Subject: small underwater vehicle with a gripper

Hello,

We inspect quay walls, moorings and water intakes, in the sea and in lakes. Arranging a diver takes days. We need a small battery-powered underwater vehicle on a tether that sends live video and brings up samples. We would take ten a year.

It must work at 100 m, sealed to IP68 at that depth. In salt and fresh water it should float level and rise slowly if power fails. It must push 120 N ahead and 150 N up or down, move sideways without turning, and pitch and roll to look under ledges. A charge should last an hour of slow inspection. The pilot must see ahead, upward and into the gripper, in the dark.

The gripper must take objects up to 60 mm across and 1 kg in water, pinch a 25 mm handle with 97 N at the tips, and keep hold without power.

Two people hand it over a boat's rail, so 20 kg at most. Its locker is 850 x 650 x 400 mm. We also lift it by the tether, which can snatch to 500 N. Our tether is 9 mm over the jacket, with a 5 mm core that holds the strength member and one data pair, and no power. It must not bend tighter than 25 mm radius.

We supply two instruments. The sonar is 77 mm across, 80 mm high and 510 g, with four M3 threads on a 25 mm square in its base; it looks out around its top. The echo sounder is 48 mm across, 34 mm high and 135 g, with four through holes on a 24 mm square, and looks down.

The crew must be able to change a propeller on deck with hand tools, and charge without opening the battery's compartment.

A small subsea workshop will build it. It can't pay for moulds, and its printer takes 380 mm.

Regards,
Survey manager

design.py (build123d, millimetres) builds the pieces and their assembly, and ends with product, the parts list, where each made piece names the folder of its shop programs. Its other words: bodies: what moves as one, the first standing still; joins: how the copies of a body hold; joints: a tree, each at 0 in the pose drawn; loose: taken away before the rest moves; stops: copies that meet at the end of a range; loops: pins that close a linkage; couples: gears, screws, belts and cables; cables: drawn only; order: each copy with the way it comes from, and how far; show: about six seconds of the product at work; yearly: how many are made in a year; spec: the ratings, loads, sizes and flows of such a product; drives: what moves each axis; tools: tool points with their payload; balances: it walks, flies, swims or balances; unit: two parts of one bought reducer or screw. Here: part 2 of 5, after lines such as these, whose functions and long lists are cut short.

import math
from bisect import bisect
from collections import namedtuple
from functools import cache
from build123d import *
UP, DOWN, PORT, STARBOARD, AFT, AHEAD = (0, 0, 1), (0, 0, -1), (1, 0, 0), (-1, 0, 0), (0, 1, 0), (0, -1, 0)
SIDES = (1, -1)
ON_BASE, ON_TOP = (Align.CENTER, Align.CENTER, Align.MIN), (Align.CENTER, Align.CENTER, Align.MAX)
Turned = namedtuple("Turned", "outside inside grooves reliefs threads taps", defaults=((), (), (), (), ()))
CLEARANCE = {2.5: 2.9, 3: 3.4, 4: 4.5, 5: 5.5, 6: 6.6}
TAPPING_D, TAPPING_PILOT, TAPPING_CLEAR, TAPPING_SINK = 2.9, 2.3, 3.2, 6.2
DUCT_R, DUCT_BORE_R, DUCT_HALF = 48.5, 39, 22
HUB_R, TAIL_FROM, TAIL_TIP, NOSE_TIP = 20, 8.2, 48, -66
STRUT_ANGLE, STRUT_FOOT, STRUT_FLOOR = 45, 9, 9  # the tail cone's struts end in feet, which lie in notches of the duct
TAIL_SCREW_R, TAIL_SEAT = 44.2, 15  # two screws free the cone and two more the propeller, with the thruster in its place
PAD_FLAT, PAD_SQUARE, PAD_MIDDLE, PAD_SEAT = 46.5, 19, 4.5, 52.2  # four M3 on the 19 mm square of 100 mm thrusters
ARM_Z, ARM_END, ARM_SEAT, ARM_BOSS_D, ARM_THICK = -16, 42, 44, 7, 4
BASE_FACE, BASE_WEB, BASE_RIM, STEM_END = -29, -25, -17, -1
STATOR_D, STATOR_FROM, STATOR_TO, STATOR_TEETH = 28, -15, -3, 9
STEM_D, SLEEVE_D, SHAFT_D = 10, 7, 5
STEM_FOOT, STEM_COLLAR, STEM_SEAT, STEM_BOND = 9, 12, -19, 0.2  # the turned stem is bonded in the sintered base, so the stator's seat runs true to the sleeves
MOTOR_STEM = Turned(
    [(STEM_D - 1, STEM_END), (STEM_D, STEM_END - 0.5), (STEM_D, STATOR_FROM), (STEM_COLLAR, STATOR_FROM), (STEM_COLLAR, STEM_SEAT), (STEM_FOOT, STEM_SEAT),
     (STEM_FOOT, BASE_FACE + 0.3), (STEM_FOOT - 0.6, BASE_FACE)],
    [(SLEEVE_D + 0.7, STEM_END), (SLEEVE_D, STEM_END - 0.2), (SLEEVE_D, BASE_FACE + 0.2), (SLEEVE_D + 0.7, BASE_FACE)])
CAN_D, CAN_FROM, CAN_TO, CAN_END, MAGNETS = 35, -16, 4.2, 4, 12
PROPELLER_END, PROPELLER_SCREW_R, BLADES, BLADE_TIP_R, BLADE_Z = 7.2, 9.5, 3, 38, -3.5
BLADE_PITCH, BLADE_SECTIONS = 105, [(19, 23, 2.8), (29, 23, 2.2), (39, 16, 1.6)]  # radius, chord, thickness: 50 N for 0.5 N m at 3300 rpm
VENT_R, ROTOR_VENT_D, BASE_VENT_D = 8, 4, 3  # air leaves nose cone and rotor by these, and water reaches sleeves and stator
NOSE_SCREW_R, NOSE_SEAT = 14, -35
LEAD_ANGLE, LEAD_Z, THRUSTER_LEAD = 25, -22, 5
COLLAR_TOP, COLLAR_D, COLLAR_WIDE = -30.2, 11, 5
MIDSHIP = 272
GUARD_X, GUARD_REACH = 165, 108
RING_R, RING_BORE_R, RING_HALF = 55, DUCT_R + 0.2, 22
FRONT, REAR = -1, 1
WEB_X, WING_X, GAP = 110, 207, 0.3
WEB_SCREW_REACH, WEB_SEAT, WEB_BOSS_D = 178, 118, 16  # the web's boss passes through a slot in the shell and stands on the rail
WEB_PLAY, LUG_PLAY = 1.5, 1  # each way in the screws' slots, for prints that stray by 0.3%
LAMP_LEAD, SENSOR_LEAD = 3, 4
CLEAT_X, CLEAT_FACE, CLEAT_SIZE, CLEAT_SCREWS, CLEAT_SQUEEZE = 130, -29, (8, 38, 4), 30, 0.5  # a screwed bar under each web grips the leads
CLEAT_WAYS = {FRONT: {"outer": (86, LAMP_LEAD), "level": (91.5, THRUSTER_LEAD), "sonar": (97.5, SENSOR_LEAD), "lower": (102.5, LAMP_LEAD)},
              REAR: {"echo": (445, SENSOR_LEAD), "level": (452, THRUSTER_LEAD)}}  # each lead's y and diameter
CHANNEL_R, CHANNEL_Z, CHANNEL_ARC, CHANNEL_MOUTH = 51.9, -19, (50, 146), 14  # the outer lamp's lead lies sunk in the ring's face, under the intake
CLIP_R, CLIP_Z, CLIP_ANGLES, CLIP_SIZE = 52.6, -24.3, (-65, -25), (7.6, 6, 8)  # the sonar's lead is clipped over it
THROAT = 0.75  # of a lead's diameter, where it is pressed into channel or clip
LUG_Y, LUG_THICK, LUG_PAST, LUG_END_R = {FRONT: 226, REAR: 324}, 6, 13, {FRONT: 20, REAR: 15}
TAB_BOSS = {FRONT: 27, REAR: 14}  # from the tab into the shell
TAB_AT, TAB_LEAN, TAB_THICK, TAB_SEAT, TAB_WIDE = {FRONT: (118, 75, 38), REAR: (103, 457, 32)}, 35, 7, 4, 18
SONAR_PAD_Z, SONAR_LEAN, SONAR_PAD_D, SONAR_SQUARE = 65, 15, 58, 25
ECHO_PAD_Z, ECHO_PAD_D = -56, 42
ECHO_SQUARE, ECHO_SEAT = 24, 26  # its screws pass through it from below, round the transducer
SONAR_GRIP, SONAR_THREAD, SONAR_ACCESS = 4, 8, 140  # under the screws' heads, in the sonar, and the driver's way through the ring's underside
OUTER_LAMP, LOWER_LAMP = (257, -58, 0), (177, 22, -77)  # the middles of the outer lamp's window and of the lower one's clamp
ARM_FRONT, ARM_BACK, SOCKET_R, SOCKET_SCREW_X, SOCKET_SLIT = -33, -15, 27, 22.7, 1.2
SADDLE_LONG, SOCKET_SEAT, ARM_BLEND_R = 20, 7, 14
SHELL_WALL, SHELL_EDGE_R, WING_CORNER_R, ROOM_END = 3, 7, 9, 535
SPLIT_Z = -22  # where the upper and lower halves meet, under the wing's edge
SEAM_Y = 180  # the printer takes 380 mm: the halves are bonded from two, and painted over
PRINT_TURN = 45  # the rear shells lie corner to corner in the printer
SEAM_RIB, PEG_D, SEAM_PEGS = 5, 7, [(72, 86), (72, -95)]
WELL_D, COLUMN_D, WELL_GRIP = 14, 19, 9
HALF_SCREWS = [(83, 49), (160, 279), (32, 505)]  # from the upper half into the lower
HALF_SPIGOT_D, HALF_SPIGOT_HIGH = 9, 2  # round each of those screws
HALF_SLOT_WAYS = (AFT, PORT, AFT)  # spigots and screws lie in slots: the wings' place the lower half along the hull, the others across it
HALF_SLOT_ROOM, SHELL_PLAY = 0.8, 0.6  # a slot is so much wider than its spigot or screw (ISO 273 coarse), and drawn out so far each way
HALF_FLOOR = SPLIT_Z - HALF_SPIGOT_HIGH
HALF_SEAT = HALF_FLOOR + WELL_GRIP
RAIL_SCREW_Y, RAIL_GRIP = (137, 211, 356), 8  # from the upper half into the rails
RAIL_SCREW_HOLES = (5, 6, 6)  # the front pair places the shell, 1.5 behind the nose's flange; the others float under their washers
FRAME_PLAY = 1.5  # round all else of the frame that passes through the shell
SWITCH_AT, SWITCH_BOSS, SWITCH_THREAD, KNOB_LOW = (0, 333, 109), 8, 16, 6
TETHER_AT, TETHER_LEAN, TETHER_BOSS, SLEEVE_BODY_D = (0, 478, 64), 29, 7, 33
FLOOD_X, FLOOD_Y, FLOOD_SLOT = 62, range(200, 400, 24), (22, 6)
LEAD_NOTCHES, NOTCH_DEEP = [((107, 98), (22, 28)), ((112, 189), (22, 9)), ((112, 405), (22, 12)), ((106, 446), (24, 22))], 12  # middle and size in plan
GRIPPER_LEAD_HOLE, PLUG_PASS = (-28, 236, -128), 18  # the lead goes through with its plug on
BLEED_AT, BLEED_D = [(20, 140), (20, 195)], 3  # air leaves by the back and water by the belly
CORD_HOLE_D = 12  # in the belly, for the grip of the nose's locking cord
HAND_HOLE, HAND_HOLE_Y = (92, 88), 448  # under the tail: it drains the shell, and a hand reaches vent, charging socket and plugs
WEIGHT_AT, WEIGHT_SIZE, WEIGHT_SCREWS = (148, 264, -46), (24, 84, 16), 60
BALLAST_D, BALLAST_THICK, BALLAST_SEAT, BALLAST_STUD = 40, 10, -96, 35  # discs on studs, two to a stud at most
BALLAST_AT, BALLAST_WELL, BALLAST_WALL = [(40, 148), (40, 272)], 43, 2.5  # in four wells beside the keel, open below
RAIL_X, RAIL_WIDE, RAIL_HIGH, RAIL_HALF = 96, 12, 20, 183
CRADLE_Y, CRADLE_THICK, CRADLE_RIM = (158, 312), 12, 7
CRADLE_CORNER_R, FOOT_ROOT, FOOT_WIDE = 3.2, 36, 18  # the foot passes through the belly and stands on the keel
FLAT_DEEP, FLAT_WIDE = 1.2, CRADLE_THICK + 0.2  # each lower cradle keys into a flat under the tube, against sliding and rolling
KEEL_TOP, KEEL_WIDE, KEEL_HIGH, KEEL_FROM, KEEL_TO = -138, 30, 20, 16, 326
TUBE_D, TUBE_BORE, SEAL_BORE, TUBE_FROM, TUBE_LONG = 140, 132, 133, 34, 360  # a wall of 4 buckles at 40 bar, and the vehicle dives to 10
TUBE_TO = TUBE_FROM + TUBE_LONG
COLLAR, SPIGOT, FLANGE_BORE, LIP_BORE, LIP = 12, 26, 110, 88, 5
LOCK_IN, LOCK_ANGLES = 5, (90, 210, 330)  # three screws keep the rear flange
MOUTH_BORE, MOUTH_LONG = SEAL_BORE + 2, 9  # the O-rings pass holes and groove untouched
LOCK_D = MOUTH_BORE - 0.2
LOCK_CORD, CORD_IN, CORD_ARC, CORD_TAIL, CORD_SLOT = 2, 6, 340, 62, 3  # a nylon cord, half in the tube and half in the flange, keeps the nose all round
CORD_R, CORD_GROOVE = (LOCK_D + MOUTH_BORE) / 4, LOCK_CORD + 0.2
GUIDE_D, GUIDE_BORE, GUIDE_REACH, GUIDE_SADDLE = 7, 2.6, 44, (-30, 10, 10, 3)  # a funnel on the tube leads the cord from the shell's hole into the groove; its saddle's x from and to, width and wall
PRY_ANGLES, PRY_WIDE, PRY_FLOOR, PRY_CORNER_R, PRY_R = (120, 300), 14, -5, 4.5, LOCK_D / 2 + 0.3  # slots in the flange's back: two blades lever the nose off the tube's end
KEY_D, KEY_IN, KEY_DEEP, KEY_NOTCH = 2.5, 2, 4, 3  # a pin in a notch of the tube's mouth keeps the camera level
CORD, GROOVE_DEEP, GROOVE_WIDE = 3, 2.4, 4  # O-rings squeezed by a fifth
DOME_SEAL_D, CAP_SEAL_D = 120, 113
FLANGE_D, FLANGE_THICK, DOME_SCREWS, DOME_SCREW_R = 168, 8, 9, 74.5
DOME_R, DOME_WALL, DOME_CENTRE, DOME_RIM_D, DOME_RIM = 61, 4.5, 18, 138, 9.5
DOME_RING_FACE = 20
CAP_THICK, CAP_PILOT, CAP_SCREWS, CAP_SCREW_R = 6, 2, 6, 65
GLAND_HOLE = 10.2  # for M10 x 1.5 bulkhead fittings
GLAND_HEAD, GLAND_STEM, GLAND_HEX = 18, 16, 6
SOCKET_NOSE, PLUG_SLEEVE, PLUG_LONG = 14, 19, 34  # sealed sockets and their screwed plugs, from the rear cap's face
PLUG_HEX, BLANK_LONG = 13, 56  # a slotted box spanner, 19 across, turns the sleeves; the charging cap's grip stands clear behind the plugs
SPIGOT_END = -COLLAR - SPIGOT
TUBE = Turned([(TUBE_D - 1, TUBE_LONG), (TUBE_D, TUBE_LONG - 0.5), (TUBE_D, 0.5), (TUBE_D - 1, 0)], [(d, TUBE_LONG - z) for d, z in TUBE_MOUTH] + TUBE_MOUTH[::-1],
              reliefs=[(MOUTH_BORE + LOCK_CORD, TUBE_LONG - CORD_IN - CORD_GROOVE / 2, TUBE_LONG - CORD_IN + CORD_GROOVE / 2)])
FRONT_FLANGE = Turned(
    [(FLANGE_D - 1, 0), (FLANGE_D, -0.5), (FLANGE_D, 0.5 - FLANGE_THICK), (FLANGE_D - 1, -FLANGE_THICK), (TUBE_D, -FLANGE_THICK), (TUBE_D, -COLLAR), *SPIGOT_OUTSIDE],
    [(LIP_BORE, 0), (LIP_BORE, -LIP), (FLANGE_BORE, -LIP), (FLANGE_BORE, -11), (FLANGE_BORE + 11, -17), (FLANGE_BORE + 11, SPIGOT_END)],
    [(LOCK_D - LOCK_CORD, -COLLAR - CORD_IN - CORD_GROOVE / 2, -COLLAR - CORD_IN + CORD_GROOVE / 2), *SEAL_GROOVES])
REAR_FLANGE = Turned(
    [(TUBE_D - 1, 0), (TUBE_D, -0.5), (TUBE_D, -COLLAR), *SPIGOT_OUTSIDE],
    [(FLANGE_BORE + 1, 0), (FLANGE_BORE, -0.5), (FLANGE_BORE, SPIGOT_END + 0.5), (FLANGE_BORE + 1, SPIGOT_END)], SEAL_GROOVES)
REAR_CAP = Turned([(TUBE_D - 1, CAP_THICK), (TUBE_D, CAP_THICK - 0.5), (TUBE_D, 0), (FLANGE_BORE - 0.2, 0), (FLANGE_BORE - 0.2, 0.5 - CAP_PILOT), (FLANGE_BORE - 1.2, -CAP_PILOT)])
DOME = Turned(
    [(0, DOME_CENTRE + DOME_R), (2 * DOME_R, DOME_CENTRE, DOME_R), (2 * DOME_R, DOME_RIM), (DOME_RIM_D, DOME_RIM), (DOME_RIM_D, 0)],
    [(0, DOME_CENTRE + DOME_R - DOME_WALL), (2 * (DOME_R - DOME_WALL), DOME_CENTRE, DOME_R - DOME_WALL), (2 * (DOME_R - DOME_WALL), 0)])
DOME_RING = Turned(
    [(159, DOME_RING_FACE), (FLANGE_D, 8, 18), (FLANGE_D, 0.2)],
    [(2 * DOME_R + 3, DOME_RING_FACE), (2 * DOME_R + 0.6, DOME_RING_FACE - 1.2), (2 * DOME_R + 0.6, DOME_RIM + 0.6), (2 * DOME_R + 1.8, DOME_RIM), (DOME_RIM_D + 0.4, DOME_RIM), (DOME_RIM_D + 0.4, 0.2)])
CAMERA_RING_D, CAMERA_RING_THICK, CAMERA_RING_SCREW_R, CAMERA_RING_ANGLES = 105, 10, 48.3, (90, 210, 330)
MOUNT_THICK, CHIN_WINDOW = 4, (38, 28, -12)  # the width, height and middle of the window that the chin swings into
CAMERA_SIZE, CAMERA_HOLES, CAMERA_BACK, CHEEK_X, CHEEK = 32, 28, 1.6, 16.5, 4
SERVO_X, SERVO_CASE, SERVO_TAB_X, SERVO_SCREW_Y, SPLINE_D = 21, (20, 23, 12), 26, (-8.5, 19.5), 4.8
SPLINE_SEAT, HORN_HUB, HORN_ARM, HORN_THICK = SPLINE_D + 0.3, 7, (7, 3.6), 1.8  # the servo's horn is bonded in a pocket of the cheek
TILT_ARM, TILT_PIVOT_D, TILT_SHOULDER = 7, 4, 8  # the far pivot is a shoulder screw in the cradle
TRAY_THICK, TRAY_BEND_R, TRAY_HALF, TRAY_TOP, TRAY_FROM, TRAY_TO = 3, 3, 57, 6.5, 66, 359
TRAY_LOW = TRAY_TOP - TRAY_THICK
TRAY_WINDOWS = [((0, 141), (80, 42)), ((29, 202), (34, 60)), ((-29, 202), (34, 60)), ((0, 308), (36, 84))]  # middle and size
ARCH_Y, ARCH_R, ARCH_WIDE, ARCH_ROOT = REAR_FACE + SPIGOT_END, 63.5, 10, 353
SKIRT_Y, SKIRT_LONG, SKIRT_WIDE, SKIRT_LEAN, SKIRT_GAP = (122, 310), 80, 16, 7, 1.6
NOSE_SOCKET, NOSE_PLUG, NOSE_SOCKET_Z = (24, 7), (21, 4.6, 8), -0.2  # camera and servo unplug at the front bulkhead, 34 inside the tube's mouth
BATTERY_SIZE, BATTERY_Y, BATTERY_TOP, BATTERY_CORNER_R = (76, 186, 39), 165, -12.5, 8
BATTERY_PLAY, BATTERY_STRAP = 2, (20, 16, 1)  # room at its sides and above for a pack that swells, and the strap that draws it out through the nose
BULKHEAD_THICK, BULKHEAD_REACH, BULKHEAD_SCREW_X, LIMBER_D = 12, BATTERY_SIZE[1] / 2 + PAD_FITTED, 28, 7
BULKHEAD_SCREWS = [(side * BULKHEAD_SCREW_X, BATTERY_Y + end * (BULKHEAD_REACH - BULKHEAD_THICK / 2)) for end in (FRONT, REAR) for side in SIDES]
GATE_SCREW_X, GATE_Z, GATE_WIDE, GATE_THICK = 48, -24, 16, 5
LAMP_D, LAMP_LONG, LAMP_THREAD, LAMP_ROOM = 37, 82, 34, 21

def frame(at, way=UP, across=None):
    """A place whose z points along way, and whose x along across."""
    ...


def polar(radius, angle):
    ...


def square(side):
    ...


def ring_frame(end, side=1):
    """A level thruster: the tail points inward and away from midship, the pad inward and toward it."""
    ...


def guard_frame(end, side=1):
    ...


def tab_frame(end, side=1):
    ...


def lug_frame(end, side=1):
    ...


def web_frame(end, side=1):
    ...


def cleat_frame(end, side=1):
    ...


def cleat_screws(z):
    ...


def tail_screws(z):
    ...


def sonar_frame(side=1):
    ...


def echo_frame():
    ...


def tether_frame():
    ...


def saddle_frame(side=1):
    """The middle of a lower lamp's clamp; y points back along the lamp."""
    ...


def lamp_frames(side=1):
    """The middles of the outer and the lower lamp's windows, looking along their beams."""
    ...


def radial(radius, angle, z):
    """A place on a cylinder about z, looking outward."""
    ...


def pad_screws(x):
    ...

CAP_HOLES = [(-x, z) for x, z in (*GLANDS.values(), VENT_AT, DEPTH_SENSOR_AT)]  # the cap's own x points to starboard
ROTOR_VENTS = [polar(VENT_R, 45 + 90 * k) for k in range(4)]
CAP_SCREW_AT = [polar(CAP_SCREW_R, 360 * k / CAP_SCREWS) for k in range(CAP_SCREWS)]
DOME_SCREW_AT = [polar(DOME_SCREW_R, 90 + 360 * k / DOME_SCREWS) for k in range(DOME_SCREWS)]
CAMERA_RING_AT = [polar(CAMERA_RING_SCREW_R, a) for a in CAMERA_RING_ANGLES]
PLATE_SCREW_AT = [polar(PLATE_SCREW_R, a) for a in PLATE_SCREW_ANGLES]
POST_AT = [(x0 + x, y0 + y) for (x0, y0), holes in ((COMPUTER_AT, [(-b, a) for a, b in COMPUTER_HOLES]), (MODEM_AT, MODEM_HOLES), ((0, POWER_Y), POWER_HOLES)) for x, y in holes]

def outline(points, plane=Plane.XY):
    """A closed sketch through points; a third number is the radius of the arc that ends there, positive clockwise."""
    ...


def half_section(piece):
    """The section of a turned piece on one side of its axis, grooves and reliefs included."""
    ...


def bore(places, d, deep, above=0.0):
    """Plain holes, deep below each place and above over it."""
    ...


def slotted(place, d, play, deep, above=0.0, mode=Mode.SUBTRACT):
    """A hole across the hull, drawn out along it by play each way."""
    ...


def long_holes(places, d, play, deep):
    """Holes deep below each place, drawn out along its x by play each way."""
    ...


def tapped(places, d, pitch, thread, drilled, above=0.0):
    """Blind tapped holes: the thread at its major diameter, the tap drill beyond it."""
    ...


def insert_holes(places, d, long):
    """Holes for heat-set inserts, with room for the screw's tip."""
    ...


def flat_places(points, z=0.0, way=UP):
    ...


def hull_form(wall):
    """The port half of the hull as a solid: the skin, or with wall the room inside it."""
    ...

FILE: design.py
@cache
def shell_side():
    """The port side of the whole shell, with its bosses, ribs and holes."""
    halves, rails = HALF_SCREWS, [(RAIL_X, y) for y in RAIL_SCREW_Y]
    lugs, tabs, webs = ([place(end) for end in (FRONT, REAR)] for place in (lug_frame, tab_frame, web_frame))
    keel, weight = flat_places([(0, y) for y in CRADLE_Y], KEEL_TOP + GAP), frame(WEIGHT_AT, DOWN, PORT)
    studs = flat_places(BALLAST_AT, BALLAST_SEAT, DOWN)
    rail_face = RAIL_X + RAIL_WIDE / 2
    with BuildSketch(Plane.XZ.offset(-SEAM_Y)) as rib:
        Rectangle(300, 300)
        with Locations((0, -5)):
            Ellipse(98, 115, mode=Mode.SUBTRACT)
        with Locations((0, -15)):
            RectangleRounded(2 * rail_face + 2, 80, 5, mode=Mode.SUBTRACT)
    with BuildPart() as bosses:
        extrude(rib.sketch, SEAM_RIB, both=True)
        with Locations(*halves):
            Cylinder(COLUMN_D / 2, 240)
        with Locations(*flat_places(rails, RAIL_HIGH / 2)):
            Cylinder(COLUMN_D / 2, 100, align=ON_BASE)
        with Locations(*keel):
            Cylinder(14.9, 21, align=ON_BASE)
        with Locations(*studs):
            Cylinder(7, 12, align=ON_TOP)
            with Locations((0, 0, -SHELL_WALL)):
                Cylinder(BALLAST_WELL / 2 + BALLAST_WALL, 45, align=ON_BASE)
        with Locations(*lugs):
            Cylinder(7, 14, align=ON_TOP)
        for end, tab in zip((FRONT, REAR), tabs):
            with Locations(tab):
                Cylinder(7, TAB_BOSS[end], align=ON_TOP)
        with Locations(frame(SWITCH_AT) * Pos(0, 0, -SWITCH_BOSS), tether_frame() * Pos(0, 0, -TETHER_BOSS)):
            Cylinder(20.5, 30, align=ON_BASE)
        with Locations(weight * Pos(0, 0, -12)):
            Box(WEIGHT_SIZE[0] + 8, WEIGHT_SIZE[1] + 8, 30, align=ON_BASE)
    with BuildPart() as pads:
        with Locations(*keel):
            Cylinder(15, 20, align=ON_BASE)
        for end, tab in zip((FRONT, REAR), tabs):
            with Locations(tab):
                Cylinder(6.9, TAB_BOSS[end] - 1, align=ON_TOP)
        with Locations(frame(SWITCH_AT)):
            Cylinder(11, 6, align=ON_TOP)
        with Locations(weight):
            Box(*WEIGHT_SIZE[:2], 11, align=ON_TOP)
    with BuildPart() as holes:
        for place, d in (*((p, CLEARANCE[4]) for p in flat_places(halves, HALF_SEAT)), *zip(flat_places(rails, RAIL_HIGH / 2 + RAIL_GRIP), RAIL_SCREW_HOLES)):
            with Locations(place):
                Cylinder(WELL_D / 2, 140, align=ON_BASE)
                Cylinder(d / 2, WELL_GRIP, align=ON_TOP)
        for end, web in zip((FRONT, REAR), webs):  # the brackets come in at a slant
            slotted(Pos(0, 5 * end) * web, WEB_BOSS_D + 2 * FRAME_PLAY, 5, WEB_SEAT - rail_face + 2, mode=Mode.ADD)
        with Locations(*studs):
            Cylinder(BALLAST_WELL / 2, 45, align=ON_BASE)
        with Locations(*[Pos(0, BALLAST_WELL / 2 - 3) * p for p in studs]):  # lets the air out
            Cylinder(2.5, SHELL_WALL + 1, align=ON_TOP)
        for places, d, deep in ((flat_places(halves, HALF_FLOOR), 5, 7.5), (lugs, 6, 10.5), (tabs, 5, 7.5),
                                ([weight * Pos(0, k * WEIGHT_SCREWS / 2) for k in SIDES], 5, 9), (studs, 6, 9.5), ([frame(SWITCH_AT)], SWITCH_THREAD + 0.4, 10),
                                ([tether_frame() * Pos(0, 0, 30)], SLEEVE_BODY_D + 2 * FRAME_PLAY, 40)):
            with Locations(*places):
                Cylinder(d / 2, deep, align=ON_TOP)
        with Locations(*keel):
            Box(FOOT_WIDE + 2 * FRAME_PLAY, CRADLE_THICK + 2 * FRAME_PLAY, 30, align=ON_BASE)
        with Locations(*BLEED_AT):
            Cylinder(BLEED_D / 2, 300)
        with Locations(frame(SWITCH_AT)):
            Cylinder(10.5, 30, align=ON_BASE)
        with Locations(weight):
            Box(WEIGHT_SIZE[0] + 1, WEIGHT_SIZE[1] + 1, 20, align=ON_BASE)
        with BuildSketch(Plane.XY.offset(-75)):
            with Locations(*[(FLOOD_X, y) for y in FLOOD_Y if abs(y - BALLAST_AT[1][1]) > BALLAST_D]):
                SlotOverall(*FLOOD_SLOT)
        extrude(amount=-60)
        with BuildSketch(Plane.XY.offset(SPLIT_Z)):  # notches for the leads
            for (x, y), size in LEAD_NOTCHES:
                with Locations((x, y)):
                    RectangleRounded(*size, 3)
        extrude(amount=-NOTCH_DEEP)
    room = hull_form(SHELL_WALL).cut(*bosses.solids())
    with BuildPart() as shell:
        add(hull_form(0))
        add(pads.part)
        add(room, mode=Mode.SUBTRACT)
        add(holes.part, mode=Mode.SUBTRACT)
        split(bisect_by=Plane.YZ, keep=Keep.TOP)
    return shell.part


def shell_quarter(upper, end):
    """One of the four printed shells. Pegs in a hole and a slot locate front on rear, and spigots in slots upper on lower."""
    side = shell_side()
    pegs = [frame((x, SEAM_Y, z), AHEAD, PORT) for x, z in SEAM_PEGS if (z > 0) == upper]
    spigots = [frame((k * x, y, SPLIT_Z), UP, along) for (x, y), along in zip(HALF_SCREWS, HALF_SLOT_WAYS) for k in SIDES if (y - SEAM_Y) * end > 0]
    with BuildPart() as shell:
        add(side)
        split(bisect_by=Plane.XZ.offset(-SEAM_Y), keep=Keep.TOP if end == FRONT else Keep.BOTTOM)
        split(bisect_by=Plane.XY.offset(SPLIT_Z), keep=Keep.TOP if upper else Keep.BOTTOM)
        if end == FRONT:
            with Locations(*pegs):
                Cylinder(PEG_D / 2, 4, align=ON_TOP)
        else:
            bore(pegs, PEG_D + 0.4, SEAM_RIB + 1)
        mirror(about=Plane.YZ)
        if end == REAR:
            long_holes(pegs, PEG_D + 0.4, SHELL_PLAY, SEAM_RIB + 1)
        if upper:
            with Locations(*spigots):
                Cylinder(HALF_SPIGOT_D / 2, HALF_SPIGOT_HIGH, align=ON_TOP)
            long_holes([p * Pos(0, 0, HALF_SEAT - SPLIT_Z) for p in spigots], 4 + HALF_SLOT_ROOM, SHELL_PLAY, WELL_GRIP)
        else:
            long_holes(spigots, HALF_SPIGOT_D + HALF_SLOT_ROOM, SHELL_PLAY, HALF_SPIGOT_HIGH)
        if end == REAR and not upper:
            bore([frame(GRIPPER_LEAD_HOLE)], PLUG_PASS, 25, 15)
            with BuildSketch(Plane.XY.offset(SPLIT_Z)):
                with Locations((0, HAND_HOLE_Y)):
                    RectangleRounded(*HAND_HOLE, 16)
            extrude(amount=-100, mode=Mode.SUBTRACT)
        if end == FRONT and not upper:
            bore([frame((0, TUBE_FROM + CORD_IN, -CORD_R), PORT)], CORD_HOLE_D, 90)
    return shell.part


def across_printer(shell):
    with BuildPart() as turned:
        add(shell, rotation=(0, PRINT_TURN, 0))
    return turned.part


def make_upper_front_shell():
    return shell_quarter(True, FRONT)


def make_upper_rear_shell():
    return across_printer(shell_quarter(True, REAR))


def make_lower_front_shell():
    return shell_quarter(False, FRONT)


def make_lower_rear_shell():
    return across_printer(shell_quarter(False, REAR))


# ======================================================================== Brackets

def bracket_plan(end):
    """In plan: the guard, the web that leads to the ring, and the lug that lies on the wing."""
    def spot(x, reach):
        return x, MIDSHIP + end * reach

    def on_ring(x, z):
        return tuple((ring_frame(end) * Pos(x, 0, z)).position)[:2]
    lug_end, lug_root = abs(LUG_Y[end] - MIDSHIP) - LUG_PAST, GUARD_REACH - 15
    corners = [on_ring(62, RING_HALF - 1), spot(103, 223), spot(WEB_X, 201)]
    with BuildSketch() as plan:
        add(outline([on_ring(42, RING_HALF - 1), *corners, spot(WEB_X, GUARD_REACH), spot(GUARD_X, GUARD_REACH), spot(GUARD_X - 14, 158), on_ring(62, 1 - RING_HALF), on_ring(42, 1 - RING_HALF)]))
        with Locations(spot(GUARD_X, GUARD_REACH)):
            Circle(RING_R)
        with Locations(spot(WING_X + LUG_THICK / 2, (lug_root + lug_end) / 2)):
            Rectangle(LUG_THICK, lug_root - lug_end)
        for near, radius in ((spot(WING_X + LUG_THICK, 81), 25), (spot(WING_X, 72), 2.5), (spot(GUARD_X - 14, 161), 9), (on_ring(62, 1 - RING_HALF), 9), *((c, 5) for c in corners)):
            fillet(plan.vertices().sort_by_distance((*near, 0))[0], radius)
    return plan.sketch


def thruster_ring(pad, pad_d, flared):
    """The ring round a level thruster, with blends into a sensor pad and, if flared, into the lamp's arm; in the ring's frame."""
    with BuildSketch() as section:
        Circle(RING_R)
        if flared:
            Rectangle(RING_R + 3, 2 * SOCKET_R, align=(Align.MAX, Align.CENTER))
            fillet(section.vertices().filter_by_position(Axis.X, -RING_R, 0), ARM_BLEND_R)
            fillet(section.vertices().group_by(Axis.X)[0], 1.8)
    with BuildPart() as ring:
        with Locations(pad):
            Cylinder(pad_d / 2, 40, align=ON_TOP)
        Cylinder(RING_R + 40, 2 * RING_HALF, mode=Mode.INTERSECT)
        extrude(section.sketch, RING_HALF, both=True)
        if pad_d > 2 * RING_HALF:
            fillet([e for e in ring.edges() if e.geom_type == GeomType.BSPLINE and abs(Vector((e @ 0.5).X, (e @ 0.5).Y).length - RING_R) < 0.1], 8)
        fillet([e for face in ring.faces().filter_by(Plane.XY) for e in face.edges()], 1.5)
    return ring.part


def thruster_seat():
    """The bore for a duct, with its flat and the holes for the pad's screws; in the thruster's frame."""
    with BuildPart() as seat:
        with BuildSketch():
            Circle(RING_BORE_R)
            with Locations((PAD_FLAT, 0)):
                Rectangle(10, 40, align=(Align.MIN, Align.CENTER), mode=Mode.SUBTRACT)
        extrude(amount=RING_HALF + 12, both=True)
        with Locations(*pad_screws(PAD_SEAT)):
            Cylinder(CLEARANCE[3] / 2, 8, align=ON_TOP)
            Cylinder(3.2, 60, align=ON_BASE)
    return seat.part


def bracket(end):
    """What the front and rear brackets share: guard, web, lug, tab and ring; port side."""
    ring, lug_end, web_grip = ring_frame(end), LUG_Y[end] - end * LUG_PAST, WEB_SEAT - RAIL_X - RAIL_WIDE / 2
    pad, pad_d = (sonar_frame(), SONAR_PAD_D) if end == FRONT else (echo_frame(), ECHO_PAD_D)
    with BuildPart() as tab:
        with BuildSketch(Plane(tab_frame(end))):
            with Locations((-8, 0)):
                RectangleRounded(36, TAB_WIDE, 4)
        extrude(amount=TAB_THICK)
        fillet(tab.faces().sort_by(Axis(tab_frame(end)))[-1].edges(), 1.5)
    with BuildPart() as body:
        extrude(bracket_plan(end), RING_HALF, both=True)
        fillet([e for e in body.edges().filter_by(Axis.X) if abs(e.center().Y - lug_end) < 0.01], LUG_END_R[end])
        fillet([e for face in body.faces().filter_by(Plane.XY) for e in face.edges()], 1.5)
        add(tab.part)
        add(ring * thruster_ring(ring.inverse() * pad, pad_d, end == FRONT))
        with Locations(web_frame(end)):
            Cylinder(WEB_BOSS_D / 2, web_grip, align=ON_TOP)
        with Locations(cleat_frame(end)):
            Box(*CLEAT_SIZE[:2], 2 - RING_HALF - CLEAT_FACE, align=ON_TOP)
        with BuildSketch(Plane.YZ.offset(CLEAT_X)):
            for y, d in CLEAT_WAYS[end].values():
                with Locations((y, CLEAT_FACE)):
                    SlotOverall(2 * (d - CLEAT_SQUEEZE), d + 0.3, rotation=90)
        extrude(amount=CLEAT_SIZE[0] / 2, both=True, mode=Mode.SUBTRACT)
        bore([cleat_frame(end) * p for p in cleat_screws(0)], TAPPING_PILOT, 10.5)
        slotted(lug_frame(end), CLEARANCE[5], LUG_PLAY, 3, LUG_THICK)
        slotted(web_frame(end), CLEARANCE[5], WEB_PLAY, web_grip)
        slotted(web_frame(end), 10.6, WEB_PLAY, 0, 45)
        bore([tab_frame(end) * Pos(0, 0, TAB_SEAT)], CLEARANCE[4], TAB_THICK)
        bore([tab_frame(end) * Pos(0, 0, TAB_SEAT)], 8.2, 0, 4)
        if end == FRONT:
            holes = [pad * Pos(x, y) for x, y in square(SONAR_SQUARE)]
            bore(holes, CLEARANCE[3], SONAR_GRIP)
            bore([h * Pos(0, 0, -SONAR_GRIP) for h in holes], 6.4, SONAR_ACCESS)
        else:
            insert_holes([pad * Pos(x, y) for x, y in square(ECHO_SQUARE)], 3, 4)
    return body.part


def thruster_seats(end):
    seat = thruster_seat()
    return [ring_frame(end) * seat, guard_frame(end) * seat]


def socket_screws():
    """The seats of the outer lamp's pinch screw and of the two screws in the lower lamp's cap; port side."""
    return [frame((OUTER_LAMP[0] + SOCKET_SCREW_X - 0.7, (ARM_FRONT + ARM_BACK) / 2, SOCKET_SEAT)),
            *(saddle_frame() * frame((k * SOCKET_SCREW_X, 0, -SOCKET_SEAT), DOWN) for k in SIDES)]


def lead_channel():
    """The room for the outer lamp's lead, with a narrow throat and a wide mouth at each end; in the ring's frame."""
    (first, last), wide = CHANNEL_ARC, LAMP_LEAD + 0.3
    with BuildPart() as channel:
        for start, arc, throat in ((first - CHANNEL_MOUTH, CHANNEL_MOUTH, wide), (first, last - first, THROAT * LAMP_LEAD), (last, CHANNEL_MOUTH, wide)):
            with BuildSketch(Plane.XZ.rotated((0, 0, start))):
                with Locations((CHANNEL_R, CHANNEL_Z)):
                    Circle(wide / 2)
                    Rectangle(throat, 6, align=(Align.CENTER, Align.MAX))
            revolve(axis=Axis.Z, revolution_arc=arc)
    return channel.part


def lead_clip():
    """Holds the sonar's lead on the ring's face; in the ring's frame."""
    wide, long, high = CLIP_SIZE
    with BuildPart() as clip:
        with BuildSketch(Plane.XZ):
            with Locations((CLIP_R, CLIP_Z)):
                RectangleRounded(wide, high, 1.5)
                Circle(SENSOR_LEAD / 2 + 0.15, mode=Mode.SUBTRACT)
                Rectangle(THROAT * SENSOR_LEAD, high, align=(Align.CENTER, Align.MAX), mode=Mode.SUBTRACT)
        extrude(amount=long / 2, both=True)
    return clip.part


@cache
def make_port_front_bracket():
    pinch, *cap_screws = socket_screws()
    lamp_x = OUTER_LAMP[0]
    with BuildPart() as arm:
        with BuildSketch(Plane.XZ.offset(-ARM_BACK)):
            with Locations((lamp_x - 50, 0)):
                SlotCenterToCenter(100, 2 * SOCKET_R)
        extrude(amount=ARM_BACK - ARM_FRONT)
        fillet(arm.edges().filter_by(Plane.XZ), 2.5)
        extrude(outline([(200, ARM_BACK - 3), (241, ARM_BACK - 3), (241, ARM_BACK), (233, -2, 16), (221, 6)]), SOCKET_R, both=True)
        split(bisect_by=Plane(ring_frame(FRONT)).offset(RING_HALF - 0.5), keep=Keep.BOTTOM)
    with BuildPart() as saddle:
        with BuildSketch(Plane.XZ.offset(-SADDLE_LONG / 2)):
            add(outline([(SOCKET_R, SOCKET_SLIT / 2), (SOCKET_R - 4, 38, -180), (4 - SOCKET_R, 38), (-SOCKET_R, SOCKET_SLIT / 2, -180)]))
        extrude(amount=SADDLE_LONG)
        fillet(saddle.edges().filter_by(GeomType.CIRCLE), 2.5)
        with Locations(saddle_frame().inverse() * ring_frame(FRONT)):
            Cylinder(RING_R - 2, 100, mode=Mode.SUBTRACT)
    with BuildPart() as part:
        add(bracket(FRONT))
        add(arm.part)
        add(saddle_frame() * saddle.part)
        add([ring_frame(FRONT) * Rot(0, 0, angle) * lead_clip() for angle in CLIP_ANGLES])
        add(thruster_seats(FRONT), mode=Mode.SUBTRACT)
        add(ring_frame(FRONT) * lead_channel(), mode=Mode.SUBTRACT)
        bore(lamp_frames(), LAMP_D, LAMP_LONG + 6)
        with Locations((lamp_x + SOCKET_R, (ARM_FRONT + ARM_BACK) / 2, 0)):
            Box(20, 30, SOCKET_SLIT, mode=Mode.SUBTRACT)
        bore([pinch], TAPPING_SINK, 0, 20)
        bore([pinch], TAPPING_CLEAR, SOCKET_SEAT)
        bore([pinch, *cap_screws], TAPPING_PILOT, 18)
    return part.part


@cache
def make_port_rear_bracket():
    with BuildPart() as part:
        add(bracket(REAR))
        add(thruster_seats(REAR), mode=Mode.SUBTRACT)
    return part.part


def make_starboard_front_bracket():
    return mirror(make_port_front_bracket(), Plane.YZ)


def make_starboard_rear_bracket():
    return mirror(make_port_rear_bracket(), Plane.YZ)


def make_lead_cleat():
    with BuildPart() as cleat:
        Box(*CLEAT_SIZE, align=ON_BASE)
        fillet(cleat.edges().filter_by(Axis.Y), 1)
        bore(cleat_screws(CLEAT_SIZE[2]), TAPPING_CLEAR, CLEAT_SIZE[2])
    return cleat.part


def make_lamp_cap():
    """Closes the lower lamp's clamp from below; about the lamp's axis."""
    with BuildPart() as cap:
        with BuildSketch(Plane.XZ):
            Circle(SOCKET_R)
        extrude(amount=SADDLE_LONG / 2, both=True)
        fillet(cap.edges().filter_by(GeomType.CIRCLE), 2.5)
        split(bisect_by=Plane.XY.offset(-SOCKET_SLIT / 2), keep=Keep.BOTTOM)
        bore([frame((0, 0, 0), AHEAD)], LAMP_D, 20, 20)
        screws = flat_places([(k * SOCKET_SCREW_X, 0) for k in SIDES], -SOCKET_SEAT, DOWN)
        bore(screws, TAPPING_SINK, 0, 20)
        bore(screws, TAPPING_CLEAR, SOCKET_SEAT)
    return cap.part


# ======================================================================== Thrusters

def nozzle_section():
    return outline([(DUCT_R, 1.5 - DUCT_HALF), (DUCT_R, DUCT_HALF - 3), (DUCT_R - 3, DUCT_HALF, -3), (42.5, DUCT_HALF), (41, DUCT_HALF - 1.5, -1.5), (DUCT_BORE_R, 4),
                    (DUCT_BORE_R, -12), (DUCT_R - 1.5, -DUCT_HALF, -11)], Plane.XZ)


def strut_feet(wide):
    """In plan, where the four feet of the tail cone lie in the nozzle's rim."""
    with BuildSketch(Plane.XY.offset(STRUT_FLOOR)) as feet:
        with PolarLocations(TAIL_SCREW_R, 4, start_angle=STRUT_ANGLE):
            Rectangle(14, wide)
    return feet.sketch


def make_tail_cone():
    """The cone on its four struts, whose feet fill the notches in the duct."""
    shape = outline([(HUB_R - 2.5, TAIL_FROM), (HUB_R, TAIL_FROM), (HUB_R, 14), (1.2, TAIL_TIP, -50), (0, TAIL_TIP), (0, TAIL_TIP - 5), (HUB_R - 2.5, 14, 45)], Plane.XZ)
    with BuildPart() as tail:
        revolve(nozzle_section(), Axis.Z)
        extrude(strut_feet(STRUT_FOOT), DUCT_HALF, mode=Mode.INTERSECT)
        Cylinder(DUCT_R - 0.3, 3 * DUCT_HALF, mode=Mode.INTERSECT)
        revolve(shape, Axis.Z)
        with BuildSketch(Plane.YZ.offset(HUB_R - 2)):
            with Locations((0, 15)):
                Ellipse(1.6, 5.5)
        strut = extrude(amount=DUCT_BORE_R + 4.5 - HUB_R, mode=Mode.PRIVATE)
        add([strut.rotate(Axis.Z, STRUT_ANGLE + 90 * k) for k in range(4)])
        bore(tail_screws(TAIL_SEAT), CLEARANCE[2.5], TAIL_SEAT - STRUT_FLOOR)
        bore(tail_screws(TAIL_SEAT), 4.9, 0, DUCT_HALF)
        bore([radial(HUB_R, 0, TAIL_TIP - 8)], 2, HUB_R)  # lets the air out of the cone
    return tail.part


def make_duct():
    arms = [radial(ARM_SEAT, 90 * k, ARM_Z) for k in range(4)]
    with BuildPart() as duct:
        revolve(nozzle_section(), Axis.Z)
        extrude(strut_feet(STRUT_FOOT + 0.5), DUCT_HALF, mode=Mode.SUBTRACT)
        insert_holes(tail_screws(STRUT_FLOOR), 2.5, 4)
        with Locations((PAD_FLAT, 0, 0)):
            Box(10, 40, 60, align=(Align.MIN, Align.CENTER, Align.CENTER), mode=Mode.SUBTRACT)
        with BuildSketch(*[Plane(arm).offset(ARM_END - ARM_SEAT) for arm in arms]):  # pockets for the ends of the base's arms
            with Locations((-5, 0)):
                SlotCenterToCenter(10, ARM_BOSS_D + 0.3)
        extrude(amount=-5, mode=Mode.SUBTRACT)
        bore(arms, TAPPING_CLEAR, 3)
        bore(arms, TAPPING_SINK, 0, 6)
        insert_holes(pad_screws(PAD_FLAT), 3, 4)
    return duct.part


def make_motor_stem():
    """Carries the stator and both sleeves."""
    with BuildPart() as stem:
        revolve(half_section(MOTOR_STEM), Axis.Z)
    return stem.part

def make_motor_base():
    """Four swept arms round a hub, with the socket for the stem."""
    socket_r = STEM_FOOT / 2 + STEM_BOND
    hub = outline([(socket_r, BASE_FACE), (HUB_R, BASE_FACE), (HUB_R, BASE_RIM), (HUB_R - 2.5, BASE_RIM), (HUB_R - 2.5, BASE_WEB), (socket_r + 1.6, BASE_WEB),
                   (socket_r + 1.6, STEM_SEAT), (socket_r + 0.3, STEM_SEAT), (socket_r, STEM_SEAT - 0.3)], Plane.XZ)
    ends = [radial(ARM_END, 90 * k, ARM_Z) for k in range(4)]
    screws = [(0, k * NOSE_SCREW_R) for k in SIDES]
    with BuildPart() as arm:
        for x, middle, chord in ((HUB_R - 1.5, (BASE_FACE + BASE_RIM) / 2, 11.5), (ARM_END - 3, ARM_Z - 1, 8)):
            with BuildSketch(Plane.YZ.offset(x)):
                with Locations((0, middle)):
                    SlotOverall(chord, ARM_THICK, rotation=90)
        loft()
        with Locations(ends[0]):
            Cylinder(ARM_BOSS_D / 2, 10, align=ON_TOP)
    with BuildPart() as base:
        revolve(hub, Axis.Z)
        with PolarLocations(0, 4):
            add(arm.part)
        with Locations(*flat_places(screws, BASE_WEB)):
            Cylinder(3.6, 7.5, align=ON_BASE)
        bore(ends, TAPPING_PILOT, 8.5)
        bore(flat_places(screws, BASE_FACE, DOWN), TAPPING_PILOT, 12)
        bore(flat_places([(k * VENT_R, 0) for k in SIDES], BASE_WEB), BASE_VENT_D, BASE_WEB - BASE_FACE)
        bore([radial(HUB_R, k * LEAD_ANGLE, LEAD_Z) for k in SIDES], THRUSTER_LEAD + 0.6, 4, 1)
    return base.part


def make_nose_cone():
    shape = outline([(HUB_R, BASE_FACE), (HUB_R, -42), (2, NOSE_TIP, 27), (0, NOSE_TIP), (0, NOSE_TIP + 5), (9.5, -50, -12), (9.5, BASE_FACE)], Plane.XZ)
    screws = flat_places([(0, k * NOSE_SCREW_R) for k in SIDES], NOSE_SEAT, DOWN)
    with BuildPart() as nose:
        revolve(shape, Axis.Z)
        bore(screws, TAPPING_CLEAR, 7)
        bore(screws, TAPPING_SINK, 0, 30)
    return nose.part


@cache
def make_left_propeller():
    """Three blades of even pitch on a hub that covers the motor's can."""
    with BuildPart() as blade:
        for radius, chord, thick in BLADE_SECTIONS:
            with BuildSketch(Plane.YZ.offset(radius if radius > HUB_R else radius - 4)):
                with Locations((0, BLADE_Z)):
                    Ellipse(chord / 2, thick / 2, rotation=-math.degrees(math.atan(BLADE_PITCH / (math.tau * radius))))
        loft()
        Cylinder(BLADE_TIP_R, 60, mode=Mode.INTERSECT)
    with BuildPart() as part:
        with Locations((0, 0, CAN_FROM)):
            Cylinder(HUB_R, PROPELLER_END - CAN_FROM, align=ON_BASE)
        with PolarLocations(0, BLADES, start_angle=90):
            add(blade.part)
        bore([Pos(0, 0, CAN_TO)], CAN_D + 0.3, 30)
        bore(flat_places([(k * PROPELLER_SCREW_R, 0) for k in SIDES], PROPELLER_END), CLEARANCE[3], 4)
        bore(flat_places(ROTOR_VENTS, PROPELLER_END), ROTOR_VENT_D, 4)
    return part.part


def make_right_propeller():
    return mirror(make_left_propeller(), Plane.YZ)


def make_stator():
    """Nine wound teeth on a stack of insulated 0.35 laminations, coated against the water."""
    stack = STATOR_TO - STATOR_FROM
    with BuildPart() as stator:
        with BuildSketch(Plane.XY.offset(STATOR_FROM)):
            Circle(STATOR_D / 2)
            Circle(STATOR_D / 2 - 1.5, mode=Mode.SUBTRACT)
            with PolarLocations(STATOR_D / 2, STATOR_TEETH, start_angle=180 / STATOR_TEETH):
                Rectangle(5, 2, mode=Mode.SUBTRACT)
            Circle(7.5)
            with PolarLocations(10, STATOR_TEETH):
                Rectangle(6, 2.5)
            Circle(STEM_D / 2 + 0.03, mode=Mode.SUBTRACT)
        extrude(amount=stack)
        with Locations((0, 0, STATOR_FROM + stack / 2)):
            with PolarLocations(10, STATOR_TEETH):
                Box(4, 5.4, stack + 3)
    return stator.part


def make_rotor():
    """The can, open at its end, is of magnetic steel and closes the flux of its twelve magnets; both are coated against the water."""
    with BuildPart() as rotor:
        with Locations((0, 0, CAN_FROM)):
            Cylinder(CAN_D / 2, CAN_TO - CAN_FROM, align=ON_BASE)
        bore([Pos(0, 0, CAN_TO - CAN_END)], CAN_D - 2.4, 30)
        with Locations((0, 0, (STATOR_FROM + STATOR_TO) / 2)):
            with PolarLocations(STATOR_D / 2 + 1.5, MAGNETS):
                Box(2, 6, STATOR_TO - STATOR_FROM)
        bore([Pos(0, 0, CAN_TO)], SHAFT_D - 0.02, CAN_END)
        bore(flat_places([(k * PROPELLER_SCREW_R, 0) for k in SIDES], CAN_TO), 3, CAN_END)
        bore(flat_places(ROTOR_VENTS, CAN_TO), ROTOR_VENT_D, CAN_END)
    return rotor.part


def make_sleeve_bearing():
    with BuildPart() as sleeve:
        Cylinder(5.5, 1, align=ON_BASE)
        Cylinder(SLEEVE_D / 2 + 0.015, 5, align=ON_TOP)
        Hole(SHAFT_D / 2 + 0.03)
    return sleeve.part


def make_collar():
    with BuildPart() as collar:
        Cylinder(COLLAR_D / 2, COLLAR_WIDE, align=ON_TOP)
        Hole(SHAFT_D / 2 + 0.01)
        bore([radial(COLLAR_D / 2, 0, -COLLAR_WIDE / 2)], 3, COLLAR_D / 2)
    return collar.part


# ======================================================================== Pressure housing

def lock_places(radius=LOCK_D / 2, z=-COLLAR - LOCK_IN):
    """The lock screws: on the rear flange, unless another radius and z are given."""
    return [radial(radius, angle, z) for angle in LOCK_ANGLES]


def tube_locks():
    return lock_places(TUBE_D / 2, LOCK_IN)


def tube_flats():
    """How far along the tube the cradles' flats lie."""
    return [TUBE_TO - y for y in CRADLE_Y]


def key_place():
    return radial(LOCK_D / 2, 90, -COLLAR - KEY_IN)


def face_groove(seal_d, wide=GROOVE_WIDE):
    """The groove for a face O-ring, which the sea presses against its inner wall."""
    with BuildSketch() as groove:
        Circle(seal_d / 2 + wide)
        Circle(seal_d / 2, mode=Mode.SUBTRACT)
    return groove.sketch


def make_tube():
    with BuildPart() as tube:
        revolve(half_section(TUBE), Axis.Z)
        bore(tube_locks(), CLEARANCE[3], 6, 1)
        with Locations(*[radial(TUBE_D / 2 - FLAT_DEEP, 270, z) for z in tube_flats()]):
            Box(FLAT_WIDE, 60, 5, align=ON_BASE, mode=Mode.SUBTRACT)
        with BuildSketch(Plane(radial(CORD_R - CORD_GROOVE / 2, 270, TUBE_LONG - CORD_IN))):  # the slot ends where the cord runs into the groove at a tangent
            with Locations((0, 15)):
                SlotCenterToCenter(30, CORD_SLOT, rotation=90)
        extrude(amount=5, mode=Mode.SUBTRACT)
        with BuildSketch(Plane(radial(TUBE_D / 2, 90, TUBE_LONG))):
            SlotCenterToCenter(2 * KEY_IN, KEY_NOTCH)
        extrude(amount=-5, mode=Mode.SUBTRACT)
    return tube.part


def make_locking_cord():
    """It enters the groove under the tube, and its tail with the grip lies to starboard. Its tip is cut square"""
    with BuildPart() as cord:
        with BuildSketch(Plane.YZ):
            with Locations((-CORD_R, 0)):
                Circle(LOCK_CORD / 2)
        revolve(axis=Axis.Z, revolution_arc=CORD_ARC)
        with Locations(frame((0, -CORD_R, 0), STARBOARD)):
            Cylinder(LOCK_CORD / 2, CORD_TAIL, align=ON_BASE)
        with Locations(frame((-CORD_TAIL, -CORD_R, 0), STARBOARD)):
            Cylinder(3, 8, align=ON_BASE)
    return cord.part


def make_cord_guide():
    """Its saddle shuts the tube's slot, and the tongue that places it there is the cord's floor; in the cord's frame."""
    x0, x1, wide, wall = GUIDE_SADDLE
    floor = -(MOUTH_BORE + LOCK_CORD) / 2
    mouth = frame((-GUIDE_REACH, floor + GUIDE_BORE / 2 - 0.1, 0), STARBOARD)
    with BuildPart() as guide:
        Cylinder(TUBE_D / 2 + wall, wide)
        with Locations((x0, 0, 0)):
            Box(x1 - x0, TUBE_D, wide, align=(Align.MIN, Align.MAX, Align.CENTER), mode=Mode.INTERSECT)
        with Locations(mouth):
            Cylinder(GUIDE_D / 2, GUIDE_REACH, align=ON_TOP)
        Cylinder(TUBE_D / 2 + 0.1, wide, mode=Mode.SUBTRACT)
        with Locations((0, floor, 0)):
            Box(14, 2, CORD_SLOT - 0.4, align=(Align.MAX, Align.MAX, Align.CENTER))
        bore([mouth], GUIDE_BORE, GUIDE_REACH)
        with Locations(mouth):
            Cone(GUIDE_BORE / 2, GUIDE_D / 2 - 0.8, 5, align=ON_TOP, mode=Mode.SUBTRACT)
    return guide.part


def pry_slots():
    with BuildSketch(Plane.XY.offset(PRY_FLOOR)) as slots:
        with Locations(*[Rot(0, 0, angle) * Pos(PRY_R, 0) for angle in PRY_ANGLES]):
            RectangleRounded(30, PRY_WIDE, PRY_CORNER_R, align=(Align.MIN, Align.CENTER))
    return slots.sketch


def make_front_flange():
    with BuildPart() as flange:
        revolve(half_section(FRONT_FLANGE), Axis.Z)
        extrude(face_groove(DOME_SEAL_D), -GROOVE_DEEP, mode=Mode.SUBTRACT)
        bore(flat_places(DOME_SCREW_AT), 4, FLANGE_THICK)
        bore(flat_places(CAMERA_RING_AT), TAPPING_CLEAR, LIP)
        bore([key_place()], KEY_D - 0.02, KEY_DEEP)
        extrude(pry_slots(), -COLLAR, mode=Mode.SUBTRACT)
    return flange.part


def make_rear_flange():
    with BuildPart() as flange:
        revolve(half_section(REAR_FLANGE), Axis.Z)
        extrude(face_groove(CAP_SEAL_D), -GROOVE_DEEP, mode=Mode.SUBTRACT)
        tapped(flat_places(CAP_SCREW_AT), 4, 0.7, 7.5, 9)
        tapped(flat_places(PLATE_SCREW_AT, SPIGOT_END, DOWN), 3, 0.5, 6.5, 8)
        tapped(lock_places(), 3, 0.5, 7, 8.5)
    return flange.part


def make_rear_cap():
    with BuildPart() as cap:
        revolve(half_section(REAR_CAP), Axis.Z)
        bore(flat_places(CAP_HOLES, CAP_THICK), GLAND_HOLE, CAP_THICK + CAP_PILOT)
        bore(flat_places(CAP_SCREW_AT, CAP_THICK), CLEARANCE[4], CAP_THICK)
    return cap.part


def make_dome():
    with BuildPart() as dome:
        revolve(half_section(DOME), Axis.Z)
    return dome.part


def make_dome_ring():
    with BuildPart() as ring:
        revolve(half_section(DOME_RING), Axis.Z)
        bore(flat_places(DOME_SCREW_AT, DOME_RING_FACE), CLEARANCE[4], DOME_RING_FACE)
    return ring.part


def gland(cable, top_d=13, high=GLAND_HEAD):
    """An M10 bolt with an O-ring under its head: a socket, the vent, the depth sensor, or hollow and potted round a cable."""
    with BuildPart() as bolt:
        with BuildSketch():
            RegularPolygon(8, 6, major_radius=False)
        extrude(amount=GLAND_HEX)
        Cylinder(top_d / 2, high, align=ON_BASE)
        chamfer(bolt.edges().sort_by(Axis.Z)[-1], 1)
        bore([Location()], 15, 0, 1.2)
        Cylinder(5.5, 1.2, align=ON_BASE)
        Cylinder(5, GLAND_STEM, align=ON_TOP)
        if cable:
            Hole(cable / 2 + 0.3)
    return bolt.part


def plug(top_d, high):
    """A keyed plug with its threaded hexagon sleeve and its boot, or a blank cap with its grip; about its socket's origin. Its pins are left out"""
    with BuildPart() as part:
        revolve(half_section(Turned([(top_d, high), (PLUG_HEX - 0.4, PLUG_SLEEVE)])), Axis.Z)
        with BuildSketch(Plane.XY.offset(PLUG_SLEEVE)):
            RegularPolygon(PLUG_HEX / 2, 6, major_radius=False)
        extrude(amount=GLAND_HEX + 0.5 - PLUG_SLEEVE)
        bore([Pos(0, 0, SOCKET_NOSE)], 10, SOCKET_NOSE)
    return part.part


# ======================================================================== Camera

def make_camera_ring():
    with BuildPart() as ring:
        Cylinder(CAMERA_RING_D / 2, CAMERA_RING_THICK, align=ON_BASE)
        Hole(LIP_BORE / 2)
        fillet(ring.edges().group_by(Axis.Z)[-1], 1.5)
        bore(flat_places(CAMERA_RING_AT, 0, DOWN), TAPPING_PILOT, 8.3)
    return ring.part


def make_camera_mount():
    """A dark disc behind the flange's lip, with arms for servo and pivot."""
    back = DOME_CENTRE + LIP
    with BuildPart() as mount:
        with BuildSketch(Plane.XZ.offset(-back)):
            Circle(FLANGE_BORE / 2 - 0.3)
            with Locations((0, 26)):
                SlotOverall(56, 14, mode=Mode.SUBTRACT)
            with Locations((SERVO_TAB_X + 9, 0)):
                Rectangle(18, 16, mode=Mode.SUBTRACT)
            with Locations((0, CHIN_WINDOW[2])):
                RectangleRounded(*CHIN_WINDOW[:2], 3, mode=Mode.SUBTRACT)
        extrude(amount=-MOUNT_THICK)
        with BuildSketch(Plane.YZ.offset(SERVO_X)):
            with Locations((SERVO_SCREW_Y[0] - 3.5, 6)):
                Rectangle(back - SERVO_SCREW_Y[0] + 3.5, 18, align=(Align.MIN, Align.MAX))
            with Locations((-6.2, -6)):
                Rectangle(SERVO_CASE[1] + 0.4, 20, align=(Align.MIN, Align.MIN), mode=Mode.SUBTRACT)
        extrude(amount=SERVO_TAB_X - SERVO_X)
        with BuildSketch(Plane.YZ.offset(-SERVO_X)):
            Circle(6)
            Rectangle(back, 12, align=(Align.MIN, Align.CENTER))
        extrude(amount=-TILT_ARM)
        bore([frame((SERVO_TAB_X, y, 0), PORT) for y in SERVO_SCREW_Y], 1.7, 5)
        bore([frame((-SERVO_X, 0, 0), PORT)], TILT_PIVOT_D + 0.3, TILT_ARM)
        bore([frame((x, back, z), AHEAD) for x, z in CAMERA_RING_AT], TAPPING_CLEAR, MOUNT_THICK)
    return mount.part


def horn_outline(play):
    """The servo's horn, on the port cheek's outer face."""
    with BuildSketch(Plane.YZ.offset(CHEEK_X + CHEEK)) as horn:
        Circle(HORN_HUB / 2 + play)
        with Locations((HORN_ARM[0] / 2, 0)):
            SlotOverall(HORN_ARM[0] + 2 * play, HORN_ARM[1] + 2 * play)
    return horn.sketch


def make_servo_output():
    with BuildPart() as output:
        with Locations(frame((CHEEK_X, 0, 0), PORT)):
            Cylinder(SPLINE_D / 2, 10, align=ON_BASE)
        extrude(horn_outline(0), HORN_THICK, dir=STARBOARD)
    return output.part


def make_camera_cradle():
    """Carries the camera's board between two cheeks; about the tilt axis."""
    wall_y, screws = CAMERA_BACK + 4, [frame((x, CAMERA_BACK, z), AHEAD) for x, z in square(CAMERA_HOLES)]
    with BuildPart() as cradle:
        with BuildSketch(Plane.XZ.offset(-wall_y)):
            RectangleRounded(2 * CHEEK_X + 1, CAMERA_SIZE + 2, 2)
            with Locations((0, -CAMERA_SIZE / 2)):
                Ellipse(CHEEK_X, 15)
            RectangleRounded(18, 14, 3, mode=Mode.SUBTRACT)
        extrude(amount=-2.5)
        with BuildSketch(Plane.YZ.offset(CHEEK_X), Plane.YZ.offset(-CHEEK_X - CHEEK)):
            Circle(6)
            Rectangle(wall_y + 2.5, 12, align=(Align.MIN, Align.CENTER))
        extrude(amount=CHEEK)
        with Locations(*screws):
            Cylinder(2.4, 5, align=ON_TOP)
        with Locations((0, wall_y + 1, -CAMERA_SIZE / 2 - 12)):  # the chin that guides the camera's cable
            Box(18, 12, 4, align=(Align.CENTER, Align.MAX, Align.CENTER))
        bore(screws, 1.7, 8)
        bore([frame((CHEEK_X + CHEEK, 0, 0), PORT)], SPLINE_SEAT, CHEEK)
        extrude(horn_outline(0.15), HORN_THICK, dir=STARBOARD, mode=Mode.SUBTRACT)
        bore([frame((-CHEEK_X, 0, 0), PORT)], 4, CHEEK)  # for an M3 insert
    return cradle.part


def make_camera():
    with BuildPart() as camera:
        with BuildSketch(Plane.XZ):
            RectangleRounded(CAMERA_SIZE, CAMERA_SIZE, 1)
            with Locations(*square(CAMERA_HOLES)):
                Circle(1.2, mode=Mode.SUBTRACT)
        extrude(amount=-CAMERA_BACK)
        with Locations(frame((0, 0, 0), AHEAD, PORT)):
            Box(16, 16, 5, align=ON_BASE)
            Cylinder(6, 14, align=ON_BASE)
            with Locations((0, 0, 13)):
                Cylinder(7, 5, align=ON_BASE)
        bore([frame((0, -18, 0), AHEAD)], 9, 1)
    return camera.part


def make_camera_socket():
    """The white socket on the camera's lower edge."""
    with BuildPart() as socket:
        with Locations(frame((0, 0, -CAMERA_SIZE / 2), AHEAD, PORT)):
            Box(18, 10, 5, align=ON_BASE)
    return socket.part


def make_servo_case():
    high, long, wide = SERVO_CASE
    with BuildPart() as case:
        with Locations((SERVO_X, -6, 0)):
            Box(high, long, wide, align=(Align.MIN, Align.MIN, Align.CENTER))
        with Locations((SERVO_TAB_X, sum(SERVO_SCREW_Y) / 2, 0)):
            Box(2, long + 10, wide, align=(Align.MIN, Align.CENTER, Align.CENTER))
        bore([frame((SERVO_TAB_X + 2, y, 0), PORT) for y in SERVO_SCREW_Y], 2.4, 2)
        bore([frame((SERVO_X, 0, 0), STARBOARD)], SPLINE_D + 0.1, 6)
    return case.part


def rod(d, long):
    """A pin or shaft from z = 0 to its length."""
    with BuildPart() as pin:
        Cylinder(d / 2, long, align=ON_BASE)
        chamfer(pin.edges().filter_by(GeomType.CIRCLE), 0.06 * d)
    return pin.part


# ======================================================================== Electronics

def arch_legs():
    """The height at which the arch begins, and the inner and outer x of its legs."""
    foot = TRAY_TOP + TRAY_BEND_R
    return foot, *(math.sqrt(radius ** 2 - foot ** 2) for radius in (ARCH_R - ARCH_WIDE, ARCH_R))


def arch_outline():
    """The arch that lies against the rear flange, as (x, z) of the hull."""
    with BuildSketch() as arch:
        Circle(ARCH_R)
        Circle(ARCH_R - ARCH_WIDE, mode=Mode.SUBTRACT)
        with Locations((0, arch_legs()[0])):
            Rectangle(200, 100, align=(Align.CENTER, Align.MIN), mode=Mode.INTERSECT)
        with Locations(*PLATE_SCREW_AT):
            Circle(CLEARANCE[3] / 2, mode=Mode.SUBTRACT)
    return arch.sketch


def tray_bends():
    """The x at which the skirts' bends begin, and the y of the arch's."""
    (c, s), outer_r = polar(1, SKIRT_LEAN), TRAY_BEND_R + TRAY_THICK
    return (TUBE_BORE / 2 - SKIRT_GAP - outer_r + (TRAY_TOP - outer_r) * s) / c, ARCH_Y - outer_r


def tray_outline(skirts_to, legs_to):
    """The tray in plan, with its skirts as far as an x and the arch's legs as far as a y."""
    (_, inner_x, outer_x), from_edge = arch_legs(), (Align.CENTER, Align.MIN)
    with BuildSketch() as tray:
        with Locations((0, TRAY_FROM)):
            RectangleRounded(2 * TRAY_HALF, TRAY_TO - TRAY_FROM, 3, align=from_edge)
        with Locations(*[(0, y) for y in SKIRT_Y]):
            Rectangle(2 * skirts_to, SKIRT_LONG)
        with Locations((0, ARCH_ROOT)):
            Rectangle(2 * outer_x, legs_to - ARCH_ROOT, align=from_edge)
        with Locations((0, TRAY_TO)):
            RectangleRounded(2 * inner_x, 60, 2, align=from_edge, mode=Mode.SUBTRACT)
        for middle, size in TRAY_WINDOWS:
            with Locations(middle):
                RectangleRounded(*size, 5, mode=Mode.SUBTRACT)
    return tray.sketch


def make_tray():
    """Carries boards, speed controllers and battery, and leads their heat to the sea."""
    foot, (bend_x, bend_y) = arch_legs()[0], tray_bends()
    with BuildPart() as tray:
        extrude(tray_outline(bend_x, bend_y).moved(Pos(0, 0, TRAY_LOW)), TRAY_THICK)
        legs, edges = tray.faces().group_by(Axis.Y)[-1], tray.faces().filter_by(Plane.YZ)
        revolve(legs, Axis((0, bend_y, foot), PORT), 90)
        extrude(Plane.XZ.offset(-ARCH_Y) * arch_outline(), TRAY_THICK)
        for side in SIDES:
            roots = edges.filter_by_position(Axis.X, side * bend_x - 0.01, side * bend_x + 0.01)
            hinge = Axis((side * bend_x, 0, TRAY_LOW - TRAY_BEND_R), (0, side, 0))
            revolve(roots, hinge, 90 + SKIRT_LEAN)
            extrude([root.rotate(hinge, 90 + SKIRT_LEAN) for root in roots], SKIRT_WIDE)
        bore(flat_places(POST_AT, TRAY_TOP), 2.5, TRAY_THICK)
        bore(flat_places(BULKHEAD_SCREWS, TRAY_TOP), CLEARANCE[3], TRAY_THICK)
    return tray.part


def make_nose_socket():
    """Its ears lie either side of the bulkhead's notch, and the tray shuts it in; z points out of its mouth. Its pins are left out"""
    (wide, high), (plug_wide, plug_high, deep) = NOSE_SOCKET, NOSE_PLUG
    with BuildPart() as socket:
        Box(wide + 4, high, BULKHEAD_THICK + 3.4, align=ON_TOP)
        with Locations(*[(k * (wide / 2 + 1), 0, -1.5) for k in SIDES]):
            Box(2, high, BULKHEAD_THICK + 0.4, align=ON_TOP, mode=Mode.SUBTRACT)
        Box(plug_wide + 0.2, plug_high + 0.2, deep, align=ON_TOP, mode=Mode.SUBTRACT)
        with Locations((0, high / 2, -3)):
            Box(4.4, high, 2.2, mode=Mode.SUBTRACT)
    return socket.part


def make_nose_plug():
    """Ends the leads of camera and servo; its latch catches in the socket's window."""
    wide, high, deep = NOSE_PLUG
    with BuildPart() as part:
        Box(wide, high, 2 * deep)
        extrude(outline([(high / 2, -4), (high / 2 + 0.5, -2), (high / 2, -2)], Plane.YZ), 2, both=True)
    return part.part


def gate_screws(z):
    return flat_places([(k * GATE_SCREW_X, GATE_Z) for k in SIDES], z)


def window_pads():
    """The foam's places on the roof and the sides of a bulkhead's window."""
    (wide, _, high), z = BATTERY_SIZE, -BULKHEAD_THICK / 2
    return [frame((0, BATTERY_TOP + BATTERY_PLAY, z), AHEAD, PORT), *(frame((k * (wide / 2 + BATTERY_PLAY), BATTERY_TOP - high / 2, z), (-k, 0, 0), AFT) for k in SIDES)]
